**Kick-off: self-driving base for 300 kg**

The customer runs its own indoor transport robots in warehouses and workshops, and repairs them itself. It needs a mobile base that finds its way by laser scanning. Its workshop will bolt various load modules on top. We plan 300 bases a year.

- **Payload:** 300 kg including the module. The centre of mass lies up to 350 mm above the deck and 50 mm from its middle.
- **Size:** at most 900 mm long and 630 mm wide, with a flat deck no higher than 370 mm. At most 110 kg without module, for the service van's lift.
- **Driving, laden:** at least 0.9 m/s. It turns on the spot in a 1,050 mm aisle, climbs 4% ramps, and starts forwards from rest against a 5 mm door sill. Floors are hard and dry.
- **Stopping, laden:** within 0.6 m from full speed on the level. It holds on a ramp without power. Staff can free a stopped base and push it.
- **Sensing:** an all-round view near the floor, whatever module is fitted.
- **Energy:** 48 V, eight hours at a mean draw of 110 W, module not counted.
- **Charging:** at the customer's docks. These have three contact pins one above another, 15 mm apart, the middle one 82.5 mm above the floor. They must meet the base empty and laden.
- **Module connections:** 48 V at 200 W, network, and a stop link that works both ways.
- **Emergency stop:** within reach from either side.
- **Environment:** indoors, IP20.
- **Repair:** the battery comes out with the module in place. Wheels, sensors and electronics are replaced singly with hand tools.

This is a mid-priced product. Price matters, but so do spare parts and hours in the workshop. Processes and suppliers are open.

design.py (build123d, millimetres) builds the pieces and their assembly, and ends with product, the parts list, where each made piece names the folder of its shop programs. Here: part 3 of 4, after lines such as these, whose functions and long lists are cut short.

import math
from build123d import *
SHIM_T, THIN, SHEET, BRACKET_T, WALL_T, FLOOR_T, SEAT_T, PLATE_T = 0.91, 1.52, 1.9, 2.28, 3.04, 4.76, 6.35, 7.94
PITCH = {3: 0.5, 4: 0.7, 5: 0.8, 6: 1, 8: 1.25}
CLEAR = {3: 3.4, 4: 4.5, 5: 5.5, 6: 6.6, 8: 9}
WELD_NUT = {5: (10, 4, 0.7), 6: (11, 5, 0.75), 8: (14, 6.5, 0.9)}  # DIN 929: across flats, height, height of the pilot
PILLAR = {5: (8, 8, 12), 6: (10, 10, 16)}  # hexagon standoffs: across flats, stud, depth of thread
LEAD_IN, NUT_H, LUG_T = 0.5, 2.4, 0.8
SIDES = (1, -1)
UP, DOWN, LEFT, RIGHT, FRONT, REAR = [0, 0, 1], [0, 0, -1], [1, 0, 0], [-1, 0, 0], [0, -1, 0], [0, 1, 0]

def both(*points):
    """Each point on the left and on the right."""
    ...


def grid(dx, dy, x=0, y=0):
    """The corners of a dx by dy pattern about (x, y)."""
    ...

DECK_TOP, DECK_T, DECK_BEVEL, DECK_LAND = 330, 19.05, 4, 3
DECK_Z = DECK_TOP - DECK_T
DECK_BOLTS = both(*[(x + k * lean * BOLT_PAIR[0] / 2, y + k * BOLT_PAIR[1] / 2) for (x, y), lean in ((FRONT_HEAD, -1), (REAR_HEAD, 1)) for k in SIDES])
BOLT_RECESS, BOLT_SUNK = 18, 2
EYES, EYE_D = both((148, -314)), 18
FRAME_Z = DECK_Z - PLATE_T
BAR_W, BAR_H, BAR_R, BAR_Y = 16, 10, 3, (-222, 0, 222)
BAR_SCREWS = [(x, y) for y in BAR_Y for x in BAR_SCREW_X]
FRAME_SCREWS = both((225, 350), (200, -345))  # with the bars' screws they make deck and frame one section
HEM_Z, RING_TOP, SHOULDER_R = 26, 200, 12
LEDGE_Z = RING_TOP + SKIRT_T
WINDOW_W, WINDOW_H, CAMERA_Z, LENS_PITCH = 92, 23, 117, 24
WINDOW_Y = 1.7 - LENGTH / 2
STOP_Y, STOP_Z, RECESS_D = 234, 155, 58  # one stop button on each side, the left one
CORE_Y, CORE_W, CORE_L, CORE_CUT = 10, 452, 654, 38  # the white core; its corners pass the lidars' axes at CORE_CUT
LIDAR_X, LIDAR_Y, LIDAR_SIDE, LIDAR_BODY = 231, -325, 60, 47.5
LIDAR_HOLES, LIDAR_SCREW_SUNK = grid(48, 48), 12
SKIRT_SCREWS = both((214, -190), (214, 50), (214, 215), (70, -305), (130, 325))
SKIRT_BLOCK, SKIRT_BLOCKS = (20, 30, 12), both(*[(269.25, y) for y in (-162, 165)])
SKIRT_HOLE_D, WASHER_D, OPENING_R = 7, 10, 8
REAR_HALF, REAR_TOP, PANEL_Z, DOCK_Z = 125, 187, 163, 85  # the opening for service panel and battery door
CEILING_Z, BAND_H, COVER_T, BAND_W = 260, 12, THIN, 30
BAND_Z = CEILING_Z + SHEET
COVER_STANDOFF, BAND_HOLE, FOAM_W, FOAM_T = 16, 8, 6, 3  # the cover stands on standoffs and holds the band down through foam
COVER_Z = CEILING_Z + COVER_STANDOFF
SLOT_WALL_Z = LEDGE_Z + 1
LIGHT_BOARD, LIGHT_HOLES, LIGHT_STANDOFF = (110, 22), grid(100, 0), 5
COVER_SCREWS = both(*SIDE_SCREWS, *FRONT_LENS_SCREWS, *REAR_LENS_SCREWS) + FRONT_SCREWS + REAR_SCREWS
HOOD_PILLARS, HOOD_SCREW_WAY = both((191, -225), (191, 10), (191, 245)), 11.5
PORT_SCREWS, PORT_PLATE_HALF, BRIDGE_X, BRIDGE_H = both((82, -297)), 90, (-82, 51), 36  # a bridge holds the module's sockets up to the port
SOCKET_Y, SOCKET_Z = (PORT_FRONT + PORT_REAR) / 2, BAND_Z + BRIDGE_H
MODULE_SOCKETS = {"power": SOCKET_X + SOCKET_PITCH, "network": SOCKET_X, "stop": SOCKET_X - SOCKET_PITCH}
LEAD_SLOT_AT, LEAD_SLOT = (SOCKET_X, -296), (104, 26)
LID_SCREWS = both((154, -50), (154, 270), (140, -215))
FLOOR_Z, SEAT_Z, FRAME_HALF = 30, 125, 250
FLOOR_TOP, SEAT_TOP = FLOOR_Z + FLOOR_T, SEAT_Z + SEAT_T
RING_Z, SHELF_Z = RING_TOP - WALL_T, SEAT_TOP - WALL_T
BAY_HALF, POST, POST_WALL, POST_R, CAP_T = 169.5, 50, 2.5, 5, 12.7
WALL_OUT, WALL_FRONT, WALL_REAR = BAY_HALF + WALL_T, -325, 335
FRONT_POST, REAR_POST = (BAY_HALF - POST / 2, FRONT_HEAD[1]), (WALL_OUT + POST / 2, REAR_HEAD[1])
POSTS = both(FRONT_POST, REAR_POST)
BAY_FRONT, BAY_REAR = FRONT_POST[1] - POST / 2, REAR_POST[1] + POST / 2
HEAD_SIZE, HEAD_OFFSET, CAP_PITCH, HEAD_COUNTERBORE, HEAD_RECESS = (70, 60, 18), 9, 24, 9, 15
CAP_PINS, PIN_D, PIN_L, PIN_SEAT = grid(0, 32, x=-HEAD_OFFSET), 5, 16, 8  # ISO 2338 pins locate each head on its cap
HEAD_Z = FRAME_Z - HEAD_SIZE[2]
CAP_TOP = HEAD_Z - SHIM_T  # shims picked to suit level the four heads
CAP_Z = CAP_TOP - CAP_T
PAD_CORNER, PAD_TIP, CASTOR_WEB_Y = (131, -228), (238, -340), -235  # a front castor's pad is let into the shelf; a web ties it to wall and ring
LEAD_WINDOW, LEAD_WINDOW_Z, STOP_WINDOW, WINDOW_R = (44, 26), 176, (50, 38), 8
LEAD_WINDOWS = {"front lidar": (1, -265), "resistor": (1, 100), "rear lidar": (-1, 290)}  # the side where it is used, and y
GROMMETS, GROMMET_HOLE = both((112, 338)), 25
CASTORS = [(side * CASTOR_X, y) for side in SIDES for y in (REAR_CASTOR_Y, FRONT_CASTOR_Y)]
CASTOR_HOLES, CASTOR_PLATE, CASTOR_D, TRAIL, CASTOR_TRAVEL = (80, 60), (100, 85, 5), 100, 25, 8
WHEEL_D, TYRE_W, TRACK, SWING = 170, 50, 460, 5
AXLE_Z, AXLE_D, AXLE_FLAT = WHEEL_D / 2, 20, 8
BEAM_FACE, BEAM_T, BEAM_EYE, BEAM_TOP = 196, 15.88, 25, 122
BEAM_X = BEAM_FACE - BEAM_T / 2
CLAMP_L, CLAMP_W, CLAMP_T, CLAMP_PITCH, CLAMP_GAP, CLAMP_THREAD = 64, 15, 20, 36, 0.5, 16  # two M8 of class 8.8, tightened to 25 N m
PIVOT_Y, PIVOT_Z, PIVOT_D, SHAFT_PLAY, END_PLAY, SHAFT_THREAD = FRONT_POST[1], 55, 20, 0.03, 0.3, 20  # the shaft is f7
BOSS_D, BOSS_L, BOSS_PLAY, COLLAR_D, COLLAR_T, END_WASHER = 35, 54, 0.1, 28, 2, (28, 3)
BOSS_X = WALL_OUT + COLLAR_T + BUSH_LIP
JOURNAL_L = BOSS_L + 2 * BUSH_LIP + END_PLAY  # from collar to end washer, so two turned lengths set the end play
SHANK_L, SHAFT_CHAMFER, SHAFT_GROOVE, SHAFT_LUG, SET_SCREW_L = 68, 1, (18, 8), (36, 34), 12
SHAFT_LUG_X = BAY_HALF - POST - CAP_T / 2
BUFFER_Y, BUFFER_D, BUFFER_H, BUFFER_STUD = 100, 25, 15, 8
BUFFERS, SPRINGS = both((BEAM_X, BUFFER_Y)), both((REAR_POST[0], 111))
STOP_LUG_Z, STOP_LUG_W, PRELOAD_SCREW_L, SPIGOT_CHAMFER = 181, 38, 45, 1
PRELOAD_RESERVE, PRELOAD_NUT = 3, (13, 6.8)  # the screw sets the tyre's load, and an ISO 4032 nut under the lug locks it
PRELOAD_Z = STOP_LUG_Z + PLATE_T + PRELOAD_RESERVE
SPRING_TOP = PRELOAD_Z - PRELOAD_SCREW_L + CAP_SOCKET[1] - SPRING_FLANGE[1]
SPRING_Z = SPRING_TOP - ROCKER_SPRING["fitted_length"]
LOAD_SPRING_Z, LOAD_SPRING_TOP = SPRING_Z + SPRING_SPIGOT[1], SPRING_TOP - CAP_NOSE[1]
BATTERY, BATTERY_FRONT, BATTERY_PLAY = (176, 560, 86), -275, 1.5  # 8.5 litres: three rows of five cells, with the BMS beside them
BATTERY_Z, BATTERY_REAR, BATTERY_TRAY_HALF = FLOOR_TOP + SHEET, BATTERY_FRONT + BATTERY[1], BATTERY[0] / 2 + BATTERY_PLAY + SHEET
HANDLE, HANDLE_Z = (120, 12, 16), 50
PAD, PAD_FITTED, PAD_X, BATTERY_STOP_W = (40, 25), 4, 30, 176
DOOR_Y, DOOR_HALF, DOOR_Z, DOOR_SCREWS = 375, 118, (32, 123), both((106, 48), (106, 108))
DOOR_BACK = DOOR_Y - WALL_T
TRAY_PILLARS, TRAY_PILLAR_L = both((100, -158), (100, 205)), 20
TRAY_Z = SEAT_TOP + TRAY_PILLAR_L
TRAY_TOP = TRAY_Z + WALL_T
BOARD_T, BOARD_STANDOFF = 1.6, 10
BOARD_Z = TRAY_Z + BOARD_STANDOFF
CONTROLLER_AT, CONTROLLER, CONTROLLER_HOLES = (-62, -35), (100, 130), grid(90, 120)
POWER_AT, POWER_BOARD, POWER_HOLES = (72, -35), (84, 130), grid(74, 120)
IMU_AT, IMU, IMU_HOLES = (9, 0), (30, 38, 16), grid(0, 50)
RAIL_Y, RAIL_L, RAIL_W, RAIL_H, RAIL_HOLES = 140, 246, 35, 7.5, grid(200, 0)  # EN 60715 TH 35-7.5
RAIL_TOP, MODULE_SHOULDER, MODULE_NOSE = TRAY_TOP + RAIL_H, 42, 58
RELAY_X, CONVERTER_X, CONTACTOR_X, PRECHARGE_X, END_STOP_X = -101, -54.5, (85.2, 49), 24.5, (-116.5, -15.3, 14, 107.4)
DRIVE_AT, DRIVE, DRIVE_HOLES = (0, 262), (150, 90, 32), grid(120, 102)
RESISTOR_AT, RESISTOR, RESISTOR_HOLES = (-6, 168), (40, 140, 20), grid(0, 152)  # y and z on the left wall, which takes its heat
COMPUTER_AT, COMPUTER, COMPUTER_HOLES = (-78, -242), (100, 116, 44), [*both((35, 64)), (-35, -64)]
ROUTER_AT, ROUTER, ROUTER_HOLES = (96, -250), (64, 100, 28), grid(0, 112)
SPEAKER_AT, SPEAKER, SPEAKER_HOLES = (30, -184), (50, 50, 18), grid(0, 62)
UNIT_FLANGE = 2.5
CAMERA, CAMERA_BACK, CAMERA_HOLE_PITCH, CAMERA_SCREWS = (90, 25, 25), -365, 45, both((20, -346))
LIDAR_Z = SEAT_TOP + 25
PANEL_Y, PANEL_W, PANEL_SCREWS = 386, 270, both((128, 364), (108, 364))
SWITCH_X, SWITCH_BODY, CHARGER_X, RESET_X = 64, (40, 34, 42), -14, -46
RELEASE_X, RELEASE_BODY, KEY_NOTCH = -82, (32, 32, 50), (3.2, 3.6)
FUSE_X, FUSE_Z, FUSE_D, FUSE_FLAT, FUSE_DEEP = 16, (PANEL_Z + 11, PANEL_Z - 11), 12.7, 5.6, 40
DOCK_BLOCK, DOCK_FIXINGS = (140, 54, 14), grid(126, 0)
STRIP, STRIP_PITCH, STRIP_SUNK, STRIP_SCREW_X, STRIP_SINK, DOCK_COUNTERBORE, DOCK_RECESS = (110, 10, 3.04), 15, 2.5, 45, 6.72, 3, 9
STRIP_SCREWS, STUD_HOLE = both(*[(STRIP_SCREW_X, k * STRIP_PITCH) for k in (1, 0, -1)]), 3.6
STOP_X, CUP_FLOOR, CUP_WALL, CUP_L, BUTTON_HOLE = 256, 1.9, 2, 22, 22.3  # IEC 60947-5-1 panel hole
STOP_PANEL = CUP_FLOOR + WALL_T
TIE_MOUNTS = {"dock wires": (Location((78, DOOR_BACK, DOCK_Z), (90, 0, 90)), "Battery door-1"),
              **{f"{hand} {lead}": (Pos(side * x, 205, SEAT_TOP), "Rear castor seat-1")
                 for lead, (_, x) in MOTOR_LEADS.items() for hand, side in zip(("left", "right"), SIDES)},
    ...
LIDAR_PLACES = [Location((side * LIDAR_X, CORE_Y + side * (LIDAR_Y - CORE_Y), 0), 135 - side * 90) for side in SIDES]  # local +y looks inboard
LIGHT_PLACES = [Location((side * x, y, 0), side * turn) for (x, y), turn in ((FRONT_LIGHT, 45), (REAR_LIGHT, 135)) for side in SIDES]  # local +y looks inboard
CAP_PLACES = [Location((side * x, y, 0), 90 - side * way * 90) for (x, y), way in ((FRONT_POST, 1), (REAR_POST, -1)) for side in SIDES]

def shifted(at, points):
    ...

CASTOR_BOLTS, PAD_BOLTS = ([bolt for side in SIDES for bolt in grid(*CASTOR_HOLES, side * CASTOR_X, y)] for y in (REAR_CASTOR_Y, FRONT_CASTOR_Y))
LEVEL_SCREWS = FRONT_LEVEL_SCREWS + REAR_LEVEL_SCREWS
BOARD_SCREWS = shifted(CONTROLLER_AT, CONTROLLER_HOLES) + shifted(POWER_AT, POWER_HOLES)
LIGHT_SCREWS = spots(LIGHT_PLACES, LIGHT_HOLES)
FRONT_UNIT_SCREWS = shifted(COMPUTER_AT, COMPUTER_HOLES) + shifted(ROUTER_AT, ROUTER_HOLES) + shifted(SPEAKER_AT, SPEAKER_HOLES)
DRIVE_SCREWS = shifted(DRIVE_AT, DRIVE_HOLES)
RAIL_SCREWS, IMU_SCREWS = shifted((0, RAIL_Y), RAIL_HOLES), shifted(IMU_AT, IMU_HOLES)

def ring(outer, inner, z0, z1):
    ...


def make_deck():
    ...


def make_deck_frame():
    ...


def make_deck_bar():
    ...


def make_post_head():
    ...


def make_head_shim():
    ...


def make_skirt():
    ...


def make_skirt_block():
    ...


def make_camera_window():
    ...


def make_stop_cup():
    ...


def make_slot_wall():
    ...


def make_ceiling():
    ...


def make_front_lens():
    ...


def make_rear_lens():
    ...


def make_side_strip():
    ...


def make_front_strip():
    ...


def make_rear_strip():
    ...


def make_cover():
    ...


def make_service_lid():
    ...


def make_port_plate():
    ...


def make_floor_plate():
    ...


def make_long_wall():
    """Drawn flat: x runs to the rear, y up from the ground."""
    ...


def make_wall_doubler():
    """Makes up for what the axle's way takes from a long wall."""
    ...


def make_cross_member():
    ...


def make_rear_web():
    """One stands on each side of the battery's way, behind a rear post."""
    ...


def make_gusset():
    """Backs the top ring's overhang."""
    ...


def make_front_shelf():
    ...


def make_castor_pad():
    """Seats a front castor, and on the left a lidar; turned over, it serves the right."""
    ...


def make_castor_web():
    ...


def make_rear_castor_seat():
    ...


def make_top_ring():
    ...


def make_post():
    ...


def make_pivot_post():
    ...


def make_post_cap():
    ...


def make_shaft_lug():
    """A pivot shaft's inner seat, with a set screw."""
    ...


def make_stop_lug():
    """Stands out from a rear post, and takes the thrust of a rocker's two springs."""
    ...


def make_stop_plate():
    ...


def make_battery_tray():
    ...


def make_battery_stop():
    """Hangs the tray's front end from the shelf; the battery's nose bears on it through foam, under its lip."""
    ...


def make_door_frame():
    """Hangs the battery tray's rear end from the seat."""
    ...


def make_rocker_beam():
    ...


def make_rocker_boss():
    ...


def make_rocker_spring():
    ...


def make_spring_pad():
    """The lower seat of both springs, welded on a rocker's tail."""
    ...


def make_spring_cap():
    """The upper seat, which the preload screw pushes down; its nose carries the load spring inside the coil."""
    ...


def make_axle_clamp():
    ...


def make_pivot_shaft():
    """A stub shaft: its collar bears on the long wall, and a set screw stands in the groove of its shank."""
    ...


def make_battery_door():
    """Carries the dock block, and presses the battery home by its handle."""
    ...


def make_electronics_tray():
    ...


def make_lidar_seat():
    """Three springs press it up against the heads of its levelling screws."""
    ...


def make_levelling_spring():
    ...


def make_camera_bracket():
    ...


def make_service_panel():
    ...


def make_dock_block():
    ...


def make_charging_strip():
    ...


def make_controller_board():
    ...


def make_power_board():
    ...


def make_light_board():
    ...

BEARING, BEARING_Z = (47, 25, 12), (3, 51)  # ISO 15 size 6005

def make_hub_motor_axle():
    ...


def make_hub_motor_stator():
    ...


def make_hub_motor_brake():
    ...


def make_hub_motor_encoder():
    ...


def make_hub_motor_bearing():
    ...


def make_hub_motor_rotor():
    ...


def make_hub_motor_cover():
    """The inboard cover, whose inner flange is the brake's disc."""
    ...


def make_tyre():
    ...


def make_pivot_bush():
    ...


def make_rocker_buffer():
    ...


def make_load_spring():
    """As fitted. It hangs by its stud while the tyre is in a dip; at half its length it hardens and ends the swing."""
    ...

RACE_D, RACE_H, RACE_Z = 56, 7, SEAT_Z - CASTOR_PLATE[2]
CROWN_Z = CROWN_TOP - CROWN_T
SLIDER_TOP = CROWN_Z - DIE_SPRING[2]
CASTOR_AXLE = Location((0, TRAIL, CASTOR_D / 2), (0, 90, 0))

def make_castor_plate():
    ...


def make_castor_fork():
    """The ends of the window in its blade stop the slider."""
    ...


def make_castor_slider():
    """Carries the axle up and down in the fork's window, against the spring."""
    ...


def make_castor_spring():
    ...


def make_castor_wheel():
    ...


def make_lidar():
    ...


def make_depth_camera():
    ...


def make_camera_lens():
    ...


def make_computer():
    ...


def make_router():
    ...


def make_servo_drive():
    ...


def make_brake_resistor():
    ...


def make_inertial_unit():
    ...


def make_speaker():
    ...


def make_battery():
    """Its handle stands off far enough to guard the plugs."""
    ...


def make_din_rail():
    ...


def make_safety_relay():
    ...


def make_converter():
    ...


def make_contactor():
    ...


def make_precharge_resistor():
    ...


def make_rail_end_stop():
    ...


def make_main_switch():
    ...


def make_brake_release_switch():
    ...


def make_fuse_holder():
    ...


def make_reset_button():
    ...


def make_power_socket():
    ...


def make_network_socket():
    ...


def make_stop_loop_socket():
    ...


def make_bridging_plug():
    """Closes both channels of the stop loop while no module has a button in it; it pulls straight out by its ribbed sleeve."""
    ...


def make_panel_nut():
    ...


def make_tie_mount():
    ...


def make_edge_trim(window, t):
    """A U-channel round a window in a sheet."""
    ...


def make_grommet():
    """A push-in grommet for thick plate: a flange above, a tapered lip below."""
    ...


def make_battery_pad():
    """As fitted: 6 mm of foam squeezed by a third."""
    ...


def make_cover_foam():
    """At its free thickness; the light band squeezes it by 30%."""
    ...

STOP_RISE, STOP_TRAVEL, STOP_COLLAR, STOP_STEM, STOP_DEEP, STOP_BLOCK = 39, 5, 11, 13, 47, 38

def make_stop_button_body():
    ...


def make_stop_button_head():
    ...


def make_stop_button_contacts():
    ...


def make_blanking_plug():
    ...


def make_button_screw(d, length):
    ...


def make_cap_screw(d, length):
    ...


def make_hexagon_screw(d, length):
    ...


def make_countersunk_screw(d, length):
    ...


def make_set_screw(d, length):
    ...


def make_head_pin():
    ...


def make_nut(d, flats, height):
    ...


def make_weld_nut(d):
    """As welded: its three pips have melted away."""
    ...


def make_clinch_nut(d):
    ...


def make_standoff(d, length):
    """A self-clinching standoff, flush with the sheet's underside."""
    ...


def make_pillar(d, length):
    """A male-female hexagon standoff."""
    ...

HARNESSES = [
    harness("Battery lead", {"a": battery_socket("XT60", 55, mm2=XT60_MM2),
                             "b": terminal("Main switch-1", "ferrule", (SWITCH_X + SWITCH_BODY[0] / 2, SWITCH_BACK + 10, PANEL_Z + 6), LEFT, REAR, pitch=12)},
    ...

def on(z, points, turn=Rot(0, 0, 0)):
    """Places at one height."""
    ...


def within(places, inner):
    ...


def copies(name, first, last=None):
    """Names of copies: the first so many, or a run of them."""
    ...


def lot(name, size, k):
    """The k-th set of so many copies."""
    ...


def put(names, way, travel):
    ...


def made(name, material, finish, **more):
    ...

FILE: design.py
def bought(what, material, finish, grams, *threads):
    return {"bought": what, "material": material, "finish": finish, "grams": grams, **({"threads": list(threads)} if threads else {})}


def thread(male, d, z0, z1, x=0):
    return {"male": male, "d": d, "pitch": PITCH.get(d, 1.5), "from": [x, 0, z0], "to": [x, 0, z1]}


def pillar(d, length, grams):
    flats, stud, depth = PILLAR[d]
    return bought(f"male-female hexagon standoff M{d} x {length} + {stud}, {flats} across flats", "brass", "brass", grams,
                  thread(True, d, 0, -stud), thread(False, d, length, length - depth))


def weld_nut(d, grams):
    return bought(f"hexagon weld nut DIN 929 M{d}", "steel", "dark grey paint", grams, thread(False, d, 0, WELD_NUT[d][1]))


if __name__ == "__main__":
    OVER = Rot(180, 0, 0)
    TO_LEFT, TO_FRONT, TO_REAR = Location(Plane.YZ), Location(Plane.XZ), Rot(0, 0, 180) * Location(Plane.XZ)
    outboard = [Rot(0, 0, 90 - side * 90) * TO_LEFT for side in SIDES]

    def flanks(x, y, z):
        """A place on the left and one on the right, with z outboard."""
        return [Pos(side * x, y, z) * turn for side, turn in zip(SIDES, outboard)]

    motors, stops, bosses = flanks(BEAM_FACE, 0, AXLE_Z), flanks(STOP_X, STOP_Y, STOP_Z), flanks(BOSS_X, PIVOT_Y, PIVOT_Z)
    shaft_ends, resistor = flanks(WALL_OUT + COLLAR_T + JOURNAL_L, PIVOT_Y, PIVOT_Z), Location((WALL_OUT, *RESISTOR_AT), (0, 90, 0))
    walls = {side: Pos(side * (BAY_HALF + WALL_T / 2) - WALL_T / 2, 0, 0) * TO_LEFT for side in SIDES}
    band = [Pos(0, 0, BAND_Z), Pos(0, 0, BAND_Z + BAND_H) * Rot(0, 180, 0)]
    camera, door, dock = Pos(0, CAMERA_BACK, CAMERA_Z) * TO_FRONT, Pos(0, DOOR_BACK, 0) * TO_REAR, Pos(0, DOOR_Y, DOCK_Z) * TO_REAR
    switch, charger, reset, release = [Pos(x, PANEL_Y, PANEL_Z) * TO_REAR for x in (SWITCH_X, CHARGER_X, RESET_X, RELEASE_X)]
    module_power, module_data, module_stop = [Pos(x, SOCKET_Y, SOCKET_Z) for x in MODULE_SOCKETS.values()]
    panel_nuts = within([reset, charger], [Pos(0, 0, -SHEET)]) + [release * OVER] + within([module_power, module_data, module_stop], [Pos(0, 0, -SHEET)])
    pads = [Pos(side * PAD_X, y, z) * turn for y, z, turn in ((BATTERY_FRONT - PAD_FITTED, BATTERY_Z + BATTERY[2] / 2, TO_FRONT), (DOOR_BACK, HANDLE_Z, TO_REAR))
            for side in SIDES]
    clamps, clamp_z = both((BEAM_X, 0)), AXLE_Z - AXLE_FLAT - CLAMP_T

    long_wall, rear_web, pivot_post, post, post_cap = make_long_wall(), make_rear_web(), make_pivot_post(), make_post(), make_post_cap()
    shaft_lug, stop_lug, stop_plate, gusset, wall_doubler = make_shaft_lug(), make_stop_lug(), make_stop_plate(), make_gusset(), make_wall_doubler()
    castor_plate, castor_fork, castor_wheel = make_castor_plate(), make_castor_fork(), make_castor_wheel()
    castor_slider, castor_spring = make_castor_slider(), make_castor_spring()
    rocker_beam, rocker_boss, castor_pad, axle_clamp = make_rocker_beam(), make_rocker_boss(), make_castor_pad(), make_axle_clamp()
    pivot_bush, rocker_buffer, set_screw, head_pin = make_pivot_bush(), make_rocker_buffer(), make_set_screw(6, SET_SCREW_L), make_head_pin()
    pivot_shaft, end_washer, castor_web = make_pivot_shaft(), ring(END_WASHER[0], CLEAR[8], 0, END_WASHER[1]), make_castor_web()
    rocker_spring, spring_pad, spring_cap = make_rocker_spring(), make_spring_pad(), make_spring_cap()
    load_spring, preload_nut = make_load_spring(), make_nut(8, *PRELOAD_NUT)
    lidar_seat, levelling_spring = make_lidar_seat(), make_levelling_spring()
    axle, stator, brake, encoder = make_hub_motor_axle(), make_hub_motor_stator(), make_hub_motor_brake(), make_hub_motor_encoder()
    bearing, rotor, motor_cover, tyre = make_hub_motor_bearing(), make_hub_motor_rotor(), make_hub_motor_cover(), make_tyre()
    battery_pad, lidar, camera_lens, fuse_holder = make_battery_pad(), make_lidar(), make_camera_lens(), make_fuse_holder()
    wall_trim, grommet, head_shim = make_edge_trim(LEAD_WINDOW, WALL_T), make_grommet(), make_head_shim()
    charging_strip, contactor, end_stop, tie_mount = make_charging_strip(), make_contactor(), make_rail_end_stop(), make_tie_mount()
    stop_cup, stop_body, stop_head, stop_contacts = make_stop_cup(), make_stop_button_body(), make_stop_button_head(), make_stop_button_contacts()
    power_socket, panel_nut, skirt_block, slot_wall, light_board = make_power_socket(), make_panel_nut(), make_skirt_block(), make_slot_wall(), make_light_board()
    front_lens, rear_lens, side_strip, post_head, deck_bar = make_front_lens(), make_rear_lens(), make_side_strip(), make_post_head(), make_deck_bar()
    m3x6, m4x8, m4x16, m6x16 = [make_button_screw(*size) for size in ((3, 6), (4, 8), (4, 16), (6, 16))]
    m5x8, m5x12, m5x16, m5x25 = [make_button_screw(5, length) for length in (8, 12, 16, 25)]
    m3x40, m8x20, m8x35 = [make_cap_screw(*size) for size in ((3, 40), (8, 20), (8, 35))]
    preload_screw = make_hexagon_screw(8, PRELOAD_SCREW_L)
    strip_screw, levelling_screw, deck_bolt = [make_countersunk_screw(*size) for size in ((3, 25), (4, 30), (8, 40))]
    nut, clinch_m4, washer, insert = make_nut(3, 5.5, NUT_H), make_clinch_nut(4), ring(WASHER_D, 5.3, 0, 1), ring(6, 5, -8, 0)
    weld_m5, weld_m6, weld_m8 = [make_weld_nut(d) for d in WELD_NUT]
    board_standoff, light_standoff, cover_standoff = make_standoff(3, BOARD_STANDOFF), make_standoff(3, LIGHT_STANDOFF), make_standoff(4, COVER_STANDOFF)
    tray_pillar, hood_pillar = make_pillar(5, TRAY_PILLAR_L), make_pillar(6, CEILING_Z - RING_TOP)

    assembly = Compound(children=[
        Pos(0, 0, FLOOR_Z) * make_floor_plate(),  # Floor plate-1
        Pos(0, BAY_FRONT, 0) * TO_FRONT * make_cross_member(),  # Cross member-1
        *[place * rear_web for place in (Pos(0, BAY_REAR + WALL_T, 0) * TO_FRONT, Pos(0, BAY_REAR, 0) * TO_REAR)],  # Rear web
        *[place * long_wall for place in walls.values()],  # Long wall
        *[place * wall_doubler for place in flanks(WALL_OUT, 0, 0)],  # Wall doubler
        Pos(0, 0, SHELF_Z) * make_front_shelf(),  # Front shelf-1
        *[place * castor_pad for place in (Pos(0, 0, SEAT_Z), Pos(0, 0, SEAT_TOP) * Rot(0, 180, 0))],  # Castor pad
        *[place * castor_web for place in (Pos(0, CASTOR_WEB_Y, 0) * TO_FRONT, Pos(0, CASTOR_WEB_Y - WALL_T, 0) * TO_REAR)],  # Castor web
        Pos(0, 0, SEAT_Z) * make_rear_castor_seat(),  # Rear castor seat-1
        *[place * pivot_post for place in on(FLOOR_TOP, both(FRONT_POST))],  # Pivot post
        *[place * post for place in on(FLOOR_TOP, both(REAR_POST))],  # Post
        *[place * Pos(0, 0, CAP_Z) * post_cap for place in CAP_PLACES],  # Post cap
        *[place * shaft_lug for place in flanks(SHAFT_LUG_X - CAP_T / 2, PIVOT_Y, PIVOT_Z)],  # Shaft lug
        *[place * stop_lug for place in on(STOP_LUG_Z, SPRINGS)],  # Stop lug
        *[place * Pos(0, 0, -STOP_PANEL) * stop_plate for place in stops],  # Stop plate
        Pos(0, 0, RING_Z) * make_top_ring(),  # Top ring-1
        *[Location((side * WALL_OUT, PIVOT_Y + side * WALL_T / 2, RING_Z), 90 - side * 90) * TO_FRONT * gusset for side in SIDES],  # Gusset
        Pos(0, BATTERY_FRONT - PAD_FITTED, FLOOR_TOP) * make_battery_tray(),  # Battery tray-1
        Pos(0, BATTERY_FRONT - PAD_FITTED, FLOOR_TOP) * make_battery_stop(),  # Battery stop-1
        door * Pos(0, 0, -FLOOR_T) * make_door_frame(),  # Door frame-1
        *[place * weld_m8 for place in on(SEAT_TOP, CASTOR_BOLTS + PAD_BOLTS, Rot(0, 0, 90))],  # Castor nut
        *[place * weld_m6 for place in on(RING_Z, HOOD_PILLARS, OVER)],  # Pillar nut
        *[place * weld_m5 for place in on(RING_Z, SKIRT_SCREWS, OVER)],  # Skirt nut
        *[walls[side] * Pos(y, LEAD_WINDOW_Z) * wall_trim for side, y in LEAD_WINDOWS.values()],  # Wall edge trim
        *[place * grommet for place in on(SEAT_Z, GROMMETS)],  # Grommet
        *[place * castor_plate for place in on(0, CASTORS)],  # Castor plate
        *[place * castor_fork for place in on(0, CASTORS)],  # Castor fork
        *[place * castor_slider for place in on(0, CASTORS)],  # Castor slider
        *[place * castor_spring for place in on(SLIDER_TOP, shifted((0, TRAIL), CASTORS))],  # Castor spring
        *[place * CASTOR_AXLE * castor_wheel for place in on(0, CASTORS)],  # Castor wheel
        *[place * m8x20 for place in on(RACE_Z, CASTOR_BOLTS + PAD_BOLTS, OVER)],  # Castor bolt, thread lock
        *[place * pivot_shaft for place in flanks(WALL_OUT, PIVOT_Y, PIVOT_Z)],  # Pivot shaft
        *[place * set_screw for place in on(PIVOT_Z + SHAFT_GROOVE[0] / 2 + SET_SCREW_L, both((SHAFT_LUG_X, PIVOT_Y)))],  # Shaft set screw, thread lock
        *[place * end_washer for place in shaft_ends],  # End washer
        *[place * Pos(0, 0, END_WASHER[1]) * m8x20 for place in shaft_ends],  # End screw, thread lock
        *[Pos(side * BEAM_X - BEAM_T / 2, 0, 0) * TO_LEFT * rocker_beam for side in SIDES],  # Rocker beam
        *[place * rocker_boss for place in bosses],  # Rocker boss
        *[place * spring_pad for place in on(SPRING_Z, SPRINGS)],  # Spring pad
        *[place * rocker_spring for place in on(SPRING_Z, SPRINGS)],  # Rocker spring
        *[place * spring_cap for place in on(SPRING_TOP, SPRINGS, OVER)],  # Spring cap
        *[place * preload_screw for place in on(PRELOAD_Z, SPRINGS)],  # Preload screw, thread lock
        *[place * preload_nut for place in on(STOP_LUG_Z, SPRINGS, OVER)],  # Preload lock nut
        *[place * pivot_bush for place in within(bosses, [Pos(0, 0, 0), Pos(0, 0, BOSS_L) * OVER])],  # Pivot bush
        *[place * rocker_buffer for place in on(FLOOR_TOP, BUFFERS)],  # Rocker buffer
        *[place * load_spring for place in on(LOAD_SPRING_TOP, SPRINGS, OVER)],  # Load spring
        *[place * axle_clamp for place in on(clamp_z, clamps)],  # Axle clamp
        *[place * m8x35 for place in within(on(clamp_z, clamps), on(0, grid(0, CLAMP_PITCH), OVER))],  # Clamp screw, thread lock
        *[place * axle for place in motors],  # Hub motor axle
        *[place * stator for place in motors],  # Hub motor stator
        *[place * brake for place in motors],  # Hub motor brake
        *[place * encoder for place in motors],  # Hub motor encoder
        *[place * Pos(0, 0, z) * bearing for place in motors for z in BEARING_Z],  # Hub motor bearing
        *[place * rotor for place in motors],  # Hub motor rotor
        *[place * motor_cover for place in motors],  # Hub motor cover
        *[place * tyre for place in motors],  # Tyre
        Pos(0, BATTERY_FRONT, BATTERY_Z) * make_battery(),  # Battery-1
        *[place * battery_pad for place in pads],  # Battery pad
        door * make_battery_door(),  # Battery door-1
        *[door * place * m5x8 for place in on(WALL_T, DOOR_SCREWS)],  # Door screw
        resistor * make_brake_resistor(),  # Brake resistor-1
        *[resistor * place * m4x8 for place in on(UNIT_FLANGE, RESISTOR_HOLES)],  # Resistor screw
        Pos(*DRIVE_AT, SEAT_TOP) * make_servo_drive(),  # Servo drive-1
        Pos(*COMPUTER_AT, SEAT_TOP) * make_computer(),  # Computer-1
        Pos(*ROUTER_AT, SEAT_TOP) * make_router(),  # Router-1
        Pos(*SPEAKER_AT, SEAT_TOP) * make_speaker(),  # Speaker-1
        *[place * m4x8 for place in on(SEAT_TOP + UNIT_FLANGE, DRIVE_SCREWS + FRONT_UNIT_SCREWS)],  # Unit screw
        *[place * tie_mount for place, _ in TIE_MOUNTS.values()],  # Tie mount
        *[place * levelling_spring for place in on(SEAT_TOP, LEVEL_SCREWS)],  # Levelling spring
        *[place * Pos(0, 0, LIDAR_Z - FLOOR_T) * lidar_seat for place in LIDAR_PLACES],  # Lidar seat
        *[place * levelling_screw for place in on(LIDAR_Z, LEVEL_SCREWS)],  # Levelling screw
        *[place * Pos(0, 0, LIDAR_Z) * lidar for place in LIDAR_PLACES],  # Lidar
        *[place * m3x40 for place in within(LIDAR_PLACES, on(LIDAR_Z + LIDAR_BODY - LIDAR_SCREW_SUNK, LIDAR_HOLES))],  # Lidar screw
        Location((0, CAMERA_BACK, SHELF_Z), (0, 180, 0)) * make_camera_bracket(),  # Camera bracket-1
        camera * make_depth_camera(),  # Depth camera-1
        *[camera * Pos(k * LENS_PITCH, 0, CAMERA[2]) * camera_lens for k in (-1, 0, 1)],  # Camera lens
        *[camera * place * m3x6 for place in on(-BRACKET_T, grid(CAMERA_HOLE_PITCH, 0), OVER)],  # Camera screw
        *[place * m5x8 for place in on(SHELF_Z - BRACKET_T, CAMERA_SCREWS, OVER)],  # Bracket screw
        dock * make_dock_block(),  # Dock block-1
        *[dock * place * m4x16 for place in on(DOCK_BLOCK[2] - DOCK_COUNTERBORE, DOCK_FIXINGS)],  # Dock block screw, thread lock
        *[dock * Pos(0, k * STRIP_PITCH, DOCK_BLOCK[2] - STRIP_SUNK) * charging_strip for k in (1, 0, -1)],  # Charging strip
        *[dock * place * strip_screw for place in on(DOCK_BLOCK[2] - STRIP_SUNK + STRIP[2], STRIP_SCREWS)],  # Strip screw
        *[dock * place * nut for place in on(DOCK_BLOCK[2] - STRIP_SUNK - NUT_H, STRIP_SCREWS)],  # Contact nut
        *[dock * place * nut for place in on(-NUT_H, STRIP_SCREWS)],  # Strip nut
        *[dock * place * nut for place in on(-2 * NUT_H - LUG_T, STRIP_SCREWS[::2])],  # Terminal nut
        Pos(0, PANEL_Y, SEAT_TOP) * make_service_panel(),  # Service panel-1
        *[place * m5x8 for place in on(SEAT_TOP + SHEET, PANEL_SCREWS)],  # Panel screw
        switch * make_main_switch(),  # Main switch-1
        reset * make_reset_button(),  # Reset button-1
        release * make_brake_release_switch(),  # Brake release switch-1
        *[Pos(FUSE_X, PANEL_Y, z) * TO_REAR * fuse_holder for z in FUSE_Z],  # Fuse holder
        *[place * power_socket for place in (charger, module_power)],  # Power socket
        module_data * make_network_socket(),  # Network socket-1
        module_stop * make_stop_loop_socket(),  # Stop loop socket-1
        module_stop * Pos(0, 0, 2.5) * make_bridging_plug(),  # Bridging plug-1
        *[place * panel_nut for place in panel_nuts],  # Panel nut
        *[place * Pos(0, 0, -CUP_FLOOR) * stop_cup for place in stops],  # Stop cup
        *[place * stop_body for place in stops],  # Emergency stop button body
        *[place * stop_head for place in stops],  # Emergency stop button head
        *[place * Pos(0, 0, -STOP_PANEL) * panel_nut for place in stops],  # Emergency stop button nut
        *[place * stop_contacts for place in stops],  # Emergency stop button contacts
        *[place * tray_pillar for place in on(SEAT_TOP, TRAY_PILLARS)],  # Tray pillar
        Pos(0, 0, TRAY_Z) * make_electronics_tray(),  # Electronics tray-1
        *[place * m5x12 for place in on(TRAY_TOP, TRAY_PILLARS)],  # Tray screw
        *[place * board_standoff for place in on(TRAY_Z, BOARD_SCREWS)],  # Board standoff
        *[place * clinch_m4 for place in on(TRAY_Z, RAIL_SCREWS + IMU_SCREWS, OVER)],  # Tray nut
        Pos(*CONTROLLER_AT, BOARD_Z) * make_controller_board(),  # Controller board-1
        Pos(*POWER_AT, BOARD_Z) * make_power_board(),  # Power board-1
        *[place * m3x6 for place in on(BOARD_Z + BOARD_T, BOARD_SCREWS)],  # Board screw
        Pos(*IMU_AT, TRAY_TOP) * make_inertial_unit(),  # Inertial unit-1
        Pos(0, RAIL_Y, TRAY_TOP) * make_din_rail(),  # DIN rail-1
        *[place * m4x8 for place in on(TRAY_TOP + 1, RAIL_SCREWS) + on(TRAY_TOP + UNIT_FLANGE, IMU_SCREWS)],  # Tray unit screw

        Pos(RELAY_X, RAIL_Y, RAIL_TOP) * make_safety_relay(),  # Safety relay-1
        Pos(CONVERTER_X, RAIL_Y, RAIL_TOP) * make_converter(),  # Converter-1
        *[Pos(x, RAIL_Y, RAIL_TOP) * contactor for x in CONTACTOR_X],  # Contactor
        Pos(PRECHARGE_X, RAIL_Y, RAIL_TOP) * make_precharge_resistor(),  # Precharge resistor-1
        *[Pos(x, RAIL_Y, RAIL_TOP) * end_stop for x in END_STOP_X],  # Rail end stop
        Pos(0, 0, HEM_Z) * make_skirt(),  # Skirt-1
        Pos(0, WINDOW_Y, CAMERA_Z) * TO_FRONT * make_camera_window(),  # Camera window-1
        *[place * skirt_block for place in on(FLOOR_TOP, SKIRT_BLOCKS)],  # Skirt block
        *[place * insert for place in on(FLOOR_TOP, SKIRT_BLOCKS, OVER)],  # Skirt insert
        *[place * m5x16 for place in on(FLOOR_Z, SKIRT_BLOCKS, OVER)],  # Hem screw
        *[place * washer for place in on(LEDGE_Z, SKIRT_SCREWS)],  # Skirt washer
        *[place * m5x12 for place in on(LEDGE_Z + 1, SKIRT_SCREWS)],  # Skirt screw
        *[place * hood_pillar for place in on(RING_TOP, HOOD_PILLARS)],  # Hood pillar
        Pos(0, 0, CEILING_Z) * make_ceiling(),  # Ceiling-1
        *[Location((0, CORE_Y, SLOT_WALL_Z), turn) * slot_wall for turn in (0, 180)],  # Slot wall
        *[place * m6x16 for place in on(BAND_Z, HOOD_PILLARS)],  # Hood screw
        *[place * light_standoff for place in on(CEILING_Z, LIGHT_SCREWS)],  # Light standoff
        *[place * cover_standoff for place in on(CEILING_Z, COVER_SCREWS)],  # Cover standoff
        *[place * clinch_m4 for place in on(CEILING_Z, PORT_SCREWS, OVER)],  # Port nut
        *[place * Pos(0, 0, CEILING_Z + LIGHT_STANDOFF) * light_board for place in LIGHT_PLACES],  # Light board
        *[place * m3x6 for place in on(CEILING_Z + LIGHT_STANDOFF + BOARD_T, LIGHT_SCREWS)],  # Light screw
        Pos(0, 0, BAND_Z) * make_port_plate(),  # Port plate-1
        Pos(*LEAD_SLOT_AT, BAND_Z) * make_edge_trim(LEAD_SLOT, SHEET),  # Port edge trim-1
        *[place * m4x8 for place in on(BAND_Z + SHEET, PORT_SCREWS)],  # Port screw
        *[place * front_lens for place in band],  # Front lens
        *[place * rear_lens for place in band],  # Rear lens
        *[place * side_strip for place in band],  # Side strip
        band[0] * make_front_strip(),  # Front strip-1
        band[0] * make_rear_strip(),  # Rear strip-1
        Pos(0, 0, COVER_Z) * make_cover(),  # Cover-1
        Pos(0, 0, COVER_Z) * make_cover_foam(),  # Cover foam-1
        *[place * m4x8 for place in on(COVER_Z + COVER_T, COVER_SCREWS)],  # Cover screw
        *[place * clinch_m4 for place in on(COVER_Z, LID_SCREWS, OVER)],  # Lid nut
        Pos(0, 0, COVER_Z + COVER_T) * make_service_lid(),  # Service lid-1
        *[place * m4x8 for place in on(COVER_Z + 2 * COVER_T, LID_SCREWS)],  # Lid screw
        *[place * Pos(0, 0, CAP_TOP) * head_shim for place in CAP_PLACES],  # Head shim
        *[place * head_pin for place in within(CAP_PLACES, on(CAP_TOP - PIN_SEAT, CAP_PINS))],  # Head pin
        *[place * Pos(-HEAD_OFFSET, 0, HEAD_Z) * post_head for place in CAP_PLACES],  # Post head
        *[place * m8x20 for place in within(on(FRAME_Z - HEAD_COUNTERBORE, POSTS), on(0, grid(CAP_PITCH, 0)))],  # Head screw
        Pos(0, 0, FRAME_Z) * make_deck_frame(),  # Deck frame-1
        *[Pos(0, y, FRAME_Z - BAR_H) * deck_bar for y in BAR_Y],  # Deck bar
        *[place * m5x25 for place in on(FRAME_Z - BAR_H, BAR_SCREWS, OVER)],  # Bar screw
        *[place * m5x16 for place in on(FRAME_Z, FRAME_SCREWS, OVER)],  # Frame screw
        Pos(0, 0, DECK_Z) * make_deck(),  # Deck-1
        *[place * deck_bolt for place in on(DECK_TOP - BOLT_SUNK - BOLT_RECESS / 2 + 1.12 * 8, DECK_BOLTS)],  # Deck bolt
        Pos(*EYES[0], DECK_TOP - 2) * make_blanking_plug(),  # Blanking plug-1
    ])

    STEEL, DC01, PLATE, SHEET_ALUMINIUM = "mild steel S235", "steel DC01", "aluminium 6061-T6", "aluminium 5052-H32"
    FRAME_PAINT, WHITE, BLUE = "dark grey paint", "#f2f2f4 plastic", "#a6e8ff plastic"
    HUB_MOTOR = "brushless hub servo motor 48 V 350 W, 20 N m rated, 40 N m peak, 170 x 50 tyre, 1024-line encoder, 24 V spring brake 20 N m, IP65"
    CASTOR = "sprung twin-wheel swivel castor, top plate 100 x 85, 100 x 22 polyurethane, ball bearings, 200 kg, travel 8, die spring 112 N/mm, 44 mm free"
    STOP_BUTTON = "latching mushroom emergency stop switch, 40 mm head, for a 22 mm hole and a 5 mm panel, two NC blocks, 24 V 3 A"
    DEPTH_CAMERA = "stereo depth camera 90 x 25 x 25, USB 5 V 2.5 W"
    STOP_LOOP = "round panel socket M22, 8 female poles, 30 V 2 A, push-pull latch, with its bridging plug"
    FIXED_PARTS, TURNING_PARTS = ("Hub motor axle", "Hub motor stator", "Hub motor brake", "Hub motor encoder"), ("Hub motor rotor", "Hub motor cover", "Tyre")
    HANDS = list(zip((1, 2), ("left", "right"), SIDES))
    CORNERS = list(zip((1, 2, 3, 4), ("rear left", "front left", "rear right", "front right"), CASTORS))

    def motor_parts(k, parts):
        return [f"{part}-{k}" for part in parts]

    def castor_parts(k):
        return [f"Castor {part}-{k}" for part in ("plate", "fork", "slider", "spring", "wheel")]

    def rocker_steps(k, hand, side):
        out, inner, outer = (side, 0, 0), *lot("Pivot bush", 2, k)
        return [
            {"group": f"{hand} rocker", "steps": [
                {"put": [f"Rocker beam-{k}"]}, put(f"Rocker boss-{k}", out, 30), put(f"Spring pad-{k}", UP, 20),  # it is now welded, reamed and coated
                put(inner, (-side, 0, 0), 30), put(outer, out, 30),
                put(motor_parts(k, FIXED_PARTS + TURNING_PARTS) + lot("Hub motor bearing", 2, k), DOWN, 120),
                put(f"Axle clamp-{k}", DOWN, 90), put(lot("Clamp screw, thread lock", 2, k), DOWN, 100)]},
            put(f"Pivot shaft-{k}", out, 90), put(f"Shaft set screw, thread lock-{k}", UP, 30),
            put(f"@{hand} rocker", out, 160), put(f"End washer-{k}", out, 40), put(f"End screw, thread lock-{k}", out, 60),
            {"group": f"{hand} spring", "steps": [{"put": [f"Spring cap-{k}"]}, put(f"Load spring-{k}", DOWN, 20), put(f"Rocker spring-{k}", DOWN, 75)]},
            # With the rocker hanging, 85 N presses cap and nut under the lug; the screw then sets the empty robot's tyre to 340 N
            {"put": [f"@{hand} spring"], "path": [[0, 0, 10], [side * 90, 0, 0]]},
            put(f"Preload lock nut-{k}", out, 90), put(f"Preload screw, thread lock-{k}", UP, 70)]

    def swivels(angle):
        """The castors swing round when the robot reverses."""
        return {f"{corner} swivel": math.copysign(angle, x) for _, corner, (x, _) in CORNERS}

    posts, seat_nuts = copies("Pivot post", 2) + copies("Post", 2), copies("Castor nut", len(CASTOR_BOLTS))
    rail_units = ["Safety relay-1", "Converter-1", "Precharge resistor-1", *copies("Contactor", 2), *copies("Rail end stop", 4)]
    ring_nuts = copies("Pillar nut", len(HOOD_PILLARS)) + copies("Skirt nut", len(SKIRT_SCREWS))
    ceiling_inserts = copies("Light standoff", len(LIGHT_SCREWS)) + copies("Cover standoff", len(COVER_SCREWS)) + copies("Port nut", len(PORT_SCREWS))
    tie_mount_steps = [put(f"Tie mount-{k}", place.z_axis.direction, 15) for k, (place, _) in enumerate(TIE_MOUNTS.values(), 1)]

    product = {
        "name": "Laser SLAM mobile robot base, 300 kg",
        "yearly": 300,
        "pieces": {
            **made("Floor plate", STEEL, FRAME_PAINT), **made("Cross member", STEEL, FRAME_PAINT), **made("Long wall", STEEL, FRAME_PAINT),
            **made("Front shelf", STEEL, FRAME_PAINT), **made("Rear castor seat", STEEL, FRAME_PAINT), **made("Top ring", STEEL, FRAME_PAINT),
            **made("Pivot post", STEEL, FRAME_PAINT), **made("Post", STEEL, FRAME_PAINT), **made("Post cap", STEEL, FRAME_PAINT),
            **made("Rear web", STEEL, FRAME_PAINT), **made("Gusset", STEEL, FRAME_PAINT), **made("Stop plate", STEEL, FRAME_PAINT),
            **made("Shaft lug", STEEL, FRAME_PAINT), **made("Stop lug", STEEL, FRAME_PAINT), **made("Castor web", STEEL, FRAME_PAINT),
            **made("Battery tray", DC01, FRAME_PAINT), **made("Battery stop", STEEL, FRAME_PAINT), **made("Door frame", STEEL, FRAME_PAINT),
            **made("Rocker beam", STEEL, FRAME_PAINT), **made("Rocker boss", STEEL, FRAME_PAINT), **made("Castor pad", STEEL, FRAME_PAINT),
            **made("Pivot shaft", "steel C45", "blackened steel"), **made("Axle clamp", STEEL, "zinc steel"),
            **made("Rocker spring", "spring steel", "oiled spring steel"), **made("Spring pad", STEEL, FRAME_PAINT), **made("Spring cap", PLATE, "aluminium"),
            **made("Lidar seat", PLATE, "aluminium"), **made("Levelling spring", "spring steel", "oiled spring steel"),
            **made("Wall doubler", STEEL, FRAME_PAINT), **made("Battery door", STEEL, "black paint"), **made("Head shim", DC01, "zinc steel"),
            **made("Electronics tray", SHEET_ALUMINIUM, "aluminium"),
            **made("Camera bracket", SHEET_ALUMINIUM, "aluminium"), **made("Service panel", DC01, "black paint"),
            **made("Dock block", "acetal (POM)", "black plastic"), **made("Charging strip", "copper", "nickel"),
            **made("Controller board", "FR4", "green plastic"), **made("Power board", "FR4", "green plastic"), **made("Light board", "FR4", "white plastic"),
            **made("Skirt", "ABS", WHITE), **made("Skirt block", "ABS", WHITE), **made("Stop cup", "ABS", "#f0b0b4 plastic"),
            **made("Camera window", "acrylic", "#38383c plastic"),
            **made("Ceiling", SHEET_ALUMINIUM, "#f2f2f4 paint"), **made("Slot wall", SHEET_ALUMINIUM, "#f2f2f4 paint"),
            **made("Port plate", DC01, "#4a4a4c paint"),
            **made("Front lens", "acrylic", BLUE), **made("Rear lens", "acrylic", BLUE),
            **made("Side strip", "ABS", WHITE), **made("Front strip", "ABS", WHITE), **made("Rear strip", "ABS", WHITE),
            **made("Cover", SHEET_ALUMINIUM, "#0c0c0c paint"), **made("Service lid", SHEET_ALUMINIUM, "#0c0c0c paint"), **made("Post head", PLATE, "aluminium"),
            **made("Deck frame", PLATE, "#77787a paint"), **made("Deck bar", PLATE, "#77787a paint"), **made("Deck", PLATE, "#38383a paint"),
            "Hub motor axle": bought(HUB_MOTOR, "steel", "steel", 480),
            "Hub motor stator": bought(HUB_MOTOR, "steel", "copper", 1800),
            "Hub motor brake": bought(HUB_MOTOR, "steel", "blackened steel", 720),
            "Hub motor encoder": bought(HUB_MOTOR, "FR4", "green plastic", 50),
            "Hub motor bearing": bought(HUB_MOTOR, "bearing steel", "ground steel", 80),
            "Hub motor rotor": bought(HUB_MOTOR, "steel", "aluminium", 1700),
            "Hub motor cover": bought(HUB_MOTOR, "aluminium", "aluminium", 330),
            "Tyre": bought(HUB_MOTOR, "rubber", "black rubber", 380),
            "Pivot bush": bought("flanged plain bush ISO 3547, 20 x 23 x 21.5, steel-backed, PTFE-lined", "sintered bronze", "tin-plated steel", 20),
            "End washer": bought("extra large washer ISO 7094, 9 x 28 x 3", "steel", "zinc steel", 13),
            "Rocker buffer": bought("rubber buffer 25 x 15, NR 70 Shore A, stud M6 x 8", "rubber", "black rubber", 16, thread(True, 6, 0, -BUFFER_STUD)),
            "Load spring": bought("microcellular polyurethane buffer spring 25 x 40, stud M6 x 8, 22 N/mm, 40 mm free", "rubber PU", "#d9b25a plastic", 16,
                                  thread(True, 6, 0, -BUFFER_STUD)),
            "Castor plate": bought(CASTOR, "steel", "zinc steel", 400),
            "Castor fork": bought(CASTOR, "steel", "zinc steel", 440),
            "Castor slider": bought(CASTOR, "steel", "zinc steel", 135),
            "Castor spring": bought(CASTOR, "spring steel", "red paint", 45),
            "Castor wheel": bought(CASTOR, "PA6", "#b4452c plastic", 480),
            "Battery": bought("LiFePO4 battery pack 48 V 25 Ah with BMS protection, thermistors, 30 A fuse, auxiliary outlet fused 2 A, isolated CAN and handle",
                              "ABS", "#27518c plastic", 10500),
            "Servo drive": bought("two-channel servo drive 24-60 V, 15 A a channel, 30 A peak, 24 V logic inlet, two-channel safe torque-off, chopper, isolated CAN",
                                  "aluminium", "black paint", 450),
            "Brake resistor": bought("aluminium-housed brake resistor 6.8 ohm 100 W with leads", "aluminium", "aluminium", 230),
            "Precharge resistor": bought("wirewound precharge resistor 22 ohm 10 W with leads and thermal fuse, DIN rail clip", "PA6", "grey plastic", 55),
            "Computer": bought("fanless navigation computer 24 V 25 W", "aluminium", "aluminium", 650),
            "Router": bought("five-port Wi-Fi router 24 V 5 W with two aerials", "ABS", "black plastic", 200),
            "Speaker": bought("boxed speaker 8 ohm 3 W", "ABS", "black plastic", 60),
            "Inertial unit": bought("six-axis inertial unit (IMU) 5 V 0.2 W, serial", "aluminium", "#c8641e paint", 40),
            "Lidar": bought("2D lidar scanner 270 degrees, 25 m, 24 V 3 W, Ethernet, two PNP field outputs", "PC", "black plastic", 190),
            "Depth camera": bought(DEPTH_CAMERA, "aluminium", "black paint", 70, *[thread(False, 3, 0, 5, x) for x, _ in grid(CAMERA_HOLE_PITCH, 0)]),
            "Camera lens": bought(DEPTH_CAMERA, "glass", "#4f8068 plastic", 1),
            "DIN rail": bought("top-hat rail EN 60715 35 x 7.5 x 246", "steel", "zinc steel", 85),
            "Safety relay": bought("two-channel safety relay 24 V 2 W, two stop inputs, four safety contacts, monitored reset, DIN rail clip", "PA6", "yellow plastic", 160),
            "Converter": bought("isolated DC-DC converter 48 V to 24 V 120 W, DIN rail clip", "PC", "grey plastic", 330),
            "Contactor": bought("single-pole DC contactor 60 V 40 A, coil 24 V 2 W with suppressor, mirror and auxiliary contacts, DIN rail clip",
                                "PA6", "white plastic", 230),
            "Rail end stop": bought("DIN rail end clip 8 mm", "PA6", "grey plastic", 6),
            "Main switch": bought("snap-in rocker switch and circuit breaker, two-pole, 80 V DC 25 A", "PA6", "black plastic", 90),
            "Brake release switch": bought("key-operated cam switch for a 22 mm hole, spring return, five changeover poles, 60 V DC 2 A",
                                           "PA6", "black plastic", 90, thread(True, 22, 0, 6.5)),
            "Fuse holder": bought("snap-in panel fuse holder with a 6.3 x 32 fuse, 8 A 125 V DC", "PA6", "black plastic", 10),
            "Stop loop socket": bought(STOP_LOOP, "PA6", "black plastic", 18, thread(True, 22, -13, -0.5)),
            "Bridging plug": bought(STOP_LOOP, "PA6", "black plastic", 6),
            "Reset button": bought("flat push button 22 mm, 1 NO, 24 V", "stainless steel", "stainless steel", 30, thread(True, 22, -13, -0.5)),
            "Power socket": bought("round panel socket M22, 2 female poles, 60 V 10 A", "PA6", "black plastic", 18, thread(True, 22, -13, -0.5)),
            "Network socket": bought("RJ45 panel socket M22 with an angled patch lead", "PA6", "black plastic", 18, thread(True, 22, -13, -0.5)),
            "Panel nut": bought("knurled panel ring nut M22 x 1.5", "PA6", "grey plastic", 3, thread(False, 22, -6, 0)),
            "Emergency stop button body": bought(STOP_BUTTON, "PA6", "black plastic", 14, thread(True, 22, -13, -0.5)),
            "Emergency stop button head": bought(STOP_BUTTON, "PA6", "red plastic", 22),
            "Emergency stop button nut": bought(STOP_BUTTON, "PA6", "grey plastic", 4, thread(False, 22, -6, 0)),
            "Emergency stop button contacts": bought(STOP_BUTTON, "PA6", "grey plastic", 28),
            "Tie mount": bought("self-adhesive cable tie mount 19 x 19", "PA6", "white plastic", 1),
            "Blanking plug": bought("rubber blanking plug 18.5 x 10 for an 18 mm hole", "rubber", "#4a4a4a plastic", 3),
            "Tray pillar": pillar(5, TRAY_PILLAR_L, 9), "Hood pillar": pillar(6, CEILING_Z - RING_TOP, 42),
            "Skirt nut": weld_nut(5, 2), "Pillar nut": weld_nut(6, 3), "Castor nut": weld_nut(8, 6),
            "Grommet": bought("push-in rubber grommet for a 25 mm hole, 25 x 19, 6.35 mm panel", "rubber", "black rubber", 4),
            "Wall edge trim": bought("rubber edge trim for 3 mm sheet, 126 long", "rubber", "black rubber", 2),
            "Port edge trim": bought("rubber edge trim for 2 mm sheet, 246 long", "rubber", "black rubber", 3),
            "Battery pad": bought("self-adhesive EPDM foam pad 40 x 25 x 6", "foam", "black rubber", 1),
            "Cover foam": bought("self-adhesive soft PU foam tape 6 x 3, 2500 long", "foam", "black rubber", 5),
            "Deck bolt": {"bought": "ISO10642 M8x40", "finish": "blackened steel"},
            "Lidar screw": {"bought": "ISO4762 M3x40", "finish": "blackened steel"},
            "Cover screw": {"bought": "ISO7380 M4x8", "finish": "blackened steel"},
            **{name: {"bought": size} for size, names in {
                "ISO7380 M3x6": ("Board screw", "Light screw", "Camera screw"),
                "ISO7380 M4x8": ("Unit screw", "Tray unit screw", "Resistor screw", "Port screw", "Lid screw"),
                "ISO7380 M4x16": ("Dock block screw, thread lock",),
                "ISO7380 M5x8": ("Bracket screw", "Panel screw", "Door screw"), "ISO7380 M5x12": ("Tray screw", "Skirt screw"),
                "ISO7380 M5x16": ("Hem screw", "Frame screw"), "ISO7380 M5x25": ("Bar screw",), "ISO7380 M6x16": ("Hood screw",),
                "ISO4762 M8x35": ("Clamp screw, thread lock",), "ISO4017 M8x45": ("Preload screw, thread lock",), "ISO2338 5x16": ("Head pin",),
                "ISO4762 M8x20": ("Castor bolt, thread lock", "End screw, thread lock", "Head screw"),
                "ISO10642 M3x25": ("Strip screw",), "ISO10642 M4x30": ("Levelling screw",), "ISO4026 M6x12": ("Shaft set screw, thread lock",),
                "ISO4032 M3": ("Contact nut", "Strip nut", "Terminal nut"), "ISO7089 M5": ("Skirt washer",), "INSERT M5x8": ("Skirt insert",),
                "CLINCH M4": ("Tray nut", "Port nut", "Lid nut"), "ISO4032 M8": ("Preload lock nut",),
                "STANDOFF M3x10": ("Board standoff",), "STANDOFF M3x5": ("Light standoff",), "STANDOFF M4x16": ("Cover standoff",),
            }.items() for name in names},
        },
        "bodies": {
            "chassis": ["Floor plate-1"],
            **{f"{hand} rocker": [f"Rocker beam-{k}", f"Rocker boss-{k}", f"Spring pad-{k}", f"Axle clamp-{k}", *lot("Pivot bush", 2, k),
                                  *lot("Clamp screw, thread lock", 2, k), *lot("Hub motor bearing", 2, k), *motor_parts(k, FIXED_PARTS)] for k, hand, _ in HANDS},
            **{f"{hand} wheel": motor_parts(k, TURNING_PARTS) for k, hand, _ in HANDS},
            **{f"{hand} stop head": [f"Emergency stop button head-{k}"] for k, hand, _ in HANDS},
            **{f"{corner} fork": [f"Castor fork-{k}", f"Castor spring-{k}"] for k, corner, _ in CORNERS},
            **{f"{corner} slider": [f"Castor slider-{k}"] for k, corner, _ in CORNERS},
            **{f"{corner} castor wheel": [f"Castor wheel-{k}"] for k, corner, _ in CORNERS},
        },
        "joins": [
            # MIG stitch welds in a fixture
            *[[piece, "Floor plate-1", "weld"]
              for piece in ("Cross member-1", "Battery tray-1", *copies("Rear web", 2), *copies("Long wall", 2), *posts)],
            ["Front shelf-1", "Cross member-1", "weld"], ["Battery stop-1", "Battery tray-1", "weld"],
            *[[piece, "Front shelf-1", "weld"] for piece in ("Battery stop-1", *copies("Castor pad", 2))],
            *[[piece, "Rear castor seat-1", "weld"] for piece in ("Door frame-1", *copies("Rear web", 2), *copies("Stop plate", 2))],
            *[[wall, piece, "weld"] for wall in copies("Long wall", 2) for piece in ("Front shelf-1", "Rear castor seat-1", "Cross member-1")],
            *[[f"{piece}-{k}", f"Long wall-{k}", "weld"] for k in (1, 2)
              for piece in ("Pivot post", "Post", "Rear web", "Gusset", "Castor pad", "Castor web", "Wall doubler")],
            *[[f"{piece}-{k}", f"{host}-{k}", "weld"] for k in (1, 2) for piece, host in (
                ("Shaft lug", "Pivot post"), ("Stop lug", "Post"), ("Rear web", "Post"), ("Castor web", "Castor pad"),
                ("Rocker boss", "Rocker beam"), ("Spring pad", "Rocker beam"))],
            *[[piece, "Cross member-1", "weld"] for piece in copies("Pivot post", 2)], ["Battery tray-1", "Door frame-1", "weld"],
            *[[cap, piece, "weld"] for cap, piece in zip(copies("Post cap", 4), posts)],
            *[["Top ring-1", f"{piece}-{k}", "weld"] for k in (1, 2) for piece in ("Long wall", "Rear web", "Castor web", "Stop plate", "Gusset")],
            # Projection welds
            *[[piece, "Rear castor seat-1", "weld"] for piece in seat_nuts],
            *[[piece, f"Castor pad-{k}", "weld"] for k in (1, 2) for piece in lot("Castor nut", 4, k + 2)],
            *[[piece, "Top ring-1", "weld"] for piece in ring_nuts],
            # TIG tacks inside the hood
            *[[wall, "Ceiling-1", "weld"] for wall in copies("Slot wall", 2)],
            *[[piece, "Electronics tray-1", "press"] for piece in copies("Board standoff", len(BOARD_SCREWS)) + copies("Tray nut", 4)],
            *[[piece, "Cover-1", "press"] for piece in copies("Lid nut", len(LID_SCREWS))],
            *[[piece, "Ceiling-1", "press"] for piece in ceiling_inserts],
            *[[f"Skirt insert-{k}", f"Skirt block-{k}", "press"] for k in (1, 2, 3, 4)],
            # Bushes, pins, a rubber plug, bonded parts and clips
            *[[bush, f"Rocker boss-{k}", "press"] for k in (1, 2) for bush in lot("Pivot bush", 2, k)],
            *[[pin, f"Post cap-{k}", "press"] for k in (1, 2, 3, 4) for pin in lot("Head pin", 2, k)],
            ["Blanking plug-1", "Deck-1", "press"], ["Cover foam-1", "Cover-1", "glue"],
            *[[pad, host, "glue"] for k, host in ((1, "Battery stop-1"), (2, "Battery door-1")) for pad in lot("Battery pad", 2, k)],
            *[[piece, "Skirt-1", "glue"] for piece in ["Camera window-1", *copies("Skirt block", 4)]],
            *[[f"Stop cup-{k}", f"Stop plate-{k}", "glue"] for k in (1, 2)],  # holds the cups until the buttons clamp them
            *[[f"Tie mount-{k}", host, "glue"] for k, (_, host) in enumerate(TIE_MOUNTS.values(), 1)],
            *[[piece, "DIN rail-1", "snap"] for piece in rail_units], ["Bridging plug-1", "Stop loop socket-1", "snap"],
            *[[piece, "Service panel-1", "snap"] for piece in ("Main switch-1", *copies("Fuse holder", 2))],
            *[[f"Emergency stop button contacts-{k}", f"Emergency stop button body-{k}", "snap"] for k in (1, 2)],
        ],
        "joints": [
            *[{"name": f"{hand} suspension", "type": "hinge", "on": "chassis", "moves": f"{hand} rocker", "at": [side * (BOSS_X + BOSS_L / 2), PIVOT_Y, PIVOT_Z],
               "axis": LEFT, "range": [-SWING, SWING]} for _, hand, side in HANDS],  # it swings with the payload, and where the floor is uneven
            *[{"name": f"{hand} wheel", "type": "hinge", "on": f"{hand} rocker", "moves": f"{hand} wheel", "at": [side * TRACK / 2, 0, AXLE_Z],
               "axis": LEFT} for _, hand, side in HANDS],
            *[{"name": f"{corner} swivel", "type": "hinge", "on": "chassis", "moves": f"{corner} fork",
               "at": [x, y, RACE_Z - RACE_H / 2], "axis": UP} for _, corner, (x, y) in CORNERS],
            *[{"name": f"{corner} suspension", "type": "slide", "on": f"{corner} fork", "moves": f"{corner} slider", "at": [x, y + TRAIL, CASTOR_D / 2],
               "axis": UP, "range": [0, CASTOR_TRAVEL]} for _, corner, (x, y) in CORNERS],
            *[{"name": f"{corner} castor", "type": "hinge", "on": f"{corner} slider", "moves": f"{corner} castor wheel", "at": [x, y + TRAIL, CASTOR_D / 2],
               "axis": LEFT} for _, corner, (x, y) in CORNERS],
            *[{"name": f"{hand} stop", "type": "slide", "on": "chassis", "moves": f"{hand} stop head", "at": [side * (STOP_X + STOP_RISE), STOP_Y, STOP_Z],
               "axis": [-side, 0, 0], "range": [0, STOP_TRAVEL]} for _, hand, side in HANDS],
        ],
        "stops": [*[{"joint": f"{hand} suspension", "at": at, "between": [f"{piece}-{k}", f"{buffer}-{k}"]} for k, hand, _ in HANDS
                    for at, piece, buffer in ((-SWING, "Rocker beam", "Rocker buffer"), (SWING, "Spring pad", "Load spring"))],
                  *[{"joint": f"{corner} suspension", "at": at, "between": [f"Castor slider-{k}", f"Castor fork-{k}"]}
                    for k, corner, _ in CORNERS for at in (0, CASTOR_TRAVEL)]],
        "springs": [*[{"copy": f"Rocker spring-{k}", "from": [f"{hand} rocker", [*at, SPRING_Z]], "to": ["chassis", [*at, SPRING_TOP]]}
                      for (k, hand, _), at in zip(HANDS, SPRINGS)],
                    *[{"copy": f"Load spring-{k}", "from": [f"{hand} rocker", [*at, LOAD_SPRING_Z]], "to": ["chassis", [*at, LOAD_SPRING_TOP]]}
                      for (k, hand, _), at in zip(HANDS, SPRINGS)],
                    *[{"copy": f"Castor spring-{k}", "from": [f"{corner} slider", [x, y + TRAIL, SLIDER_TOP]], "to": [f"{corner} fork", [x, y + TRAIL, CROWN_Z]]}
                      for k, corner, (x, y) in CORNERS],
                    *[{"copy": f"Levelling spring-{k}", "from": ["chassis", [*at, SEAT_TOP]], "to": ["chassis", [*at, LIDAR_Z - FLOOR_T]]}
                      for k, at in enumerate(LEVEL_SCREWS, 1)]],
        "drives": [{"joint": f"{hand} wheel", "by": [f"Hub motor stator-{k}", f"Hub motor rotor-{k}"], "rated": 20, "peak": 40, "speed": 675, "brake": True}
                   for k, hand, _ in HANDS],
        "rolls": {"along": FRONT, "wheels": [*[[f"{hand} wheel", f"Tyre-{k}"] for k, hand, _ in HANDS],
                                             *[[f"{corner} castor", f"Castor wheel-{k}"] for k, corner, _ in CORNERS]]},
        "tools": [{"on": "Deck-1", "at": [0, 0, DECK_TOP], "payload_kg": 300}],
        "carries": [{"on": ["Deck-1"], "newtons": 2943}],
        "harnesses": HARNESSES,
        "order": [
            {"put": ["Floor plate-1"]},
            {"group": "seat", "steps": [{"put": ["Rear castor seat-1"]}, put(seat_nuts, UP, 15)]},
            *[{"group": f"{hand} pad", "steps": [{"put": [f"Castor pad-{k}"]}, put(lot("Castor nut", 4, k + 2), UP, 15)]} for k, hand, _ in HANDS],
            put("Battery tray-1", UP, 180), put(["Cross member-1", *copies("Rear web", 2), "Battery stop-1"], UP, 180), put("Front shelf-1", UP, 30),
            # The fixture holds both pads and the seat in one plane
            put("@left pad", UP, 30), put("@right pad", UP, 30), put("@seat", REAR, 30), put("Door frame-1", REAR, 30),
            put(copies("Long wall", 2), UP, 180), put(posts + copies("Wall doubler", 2), UP, 180),
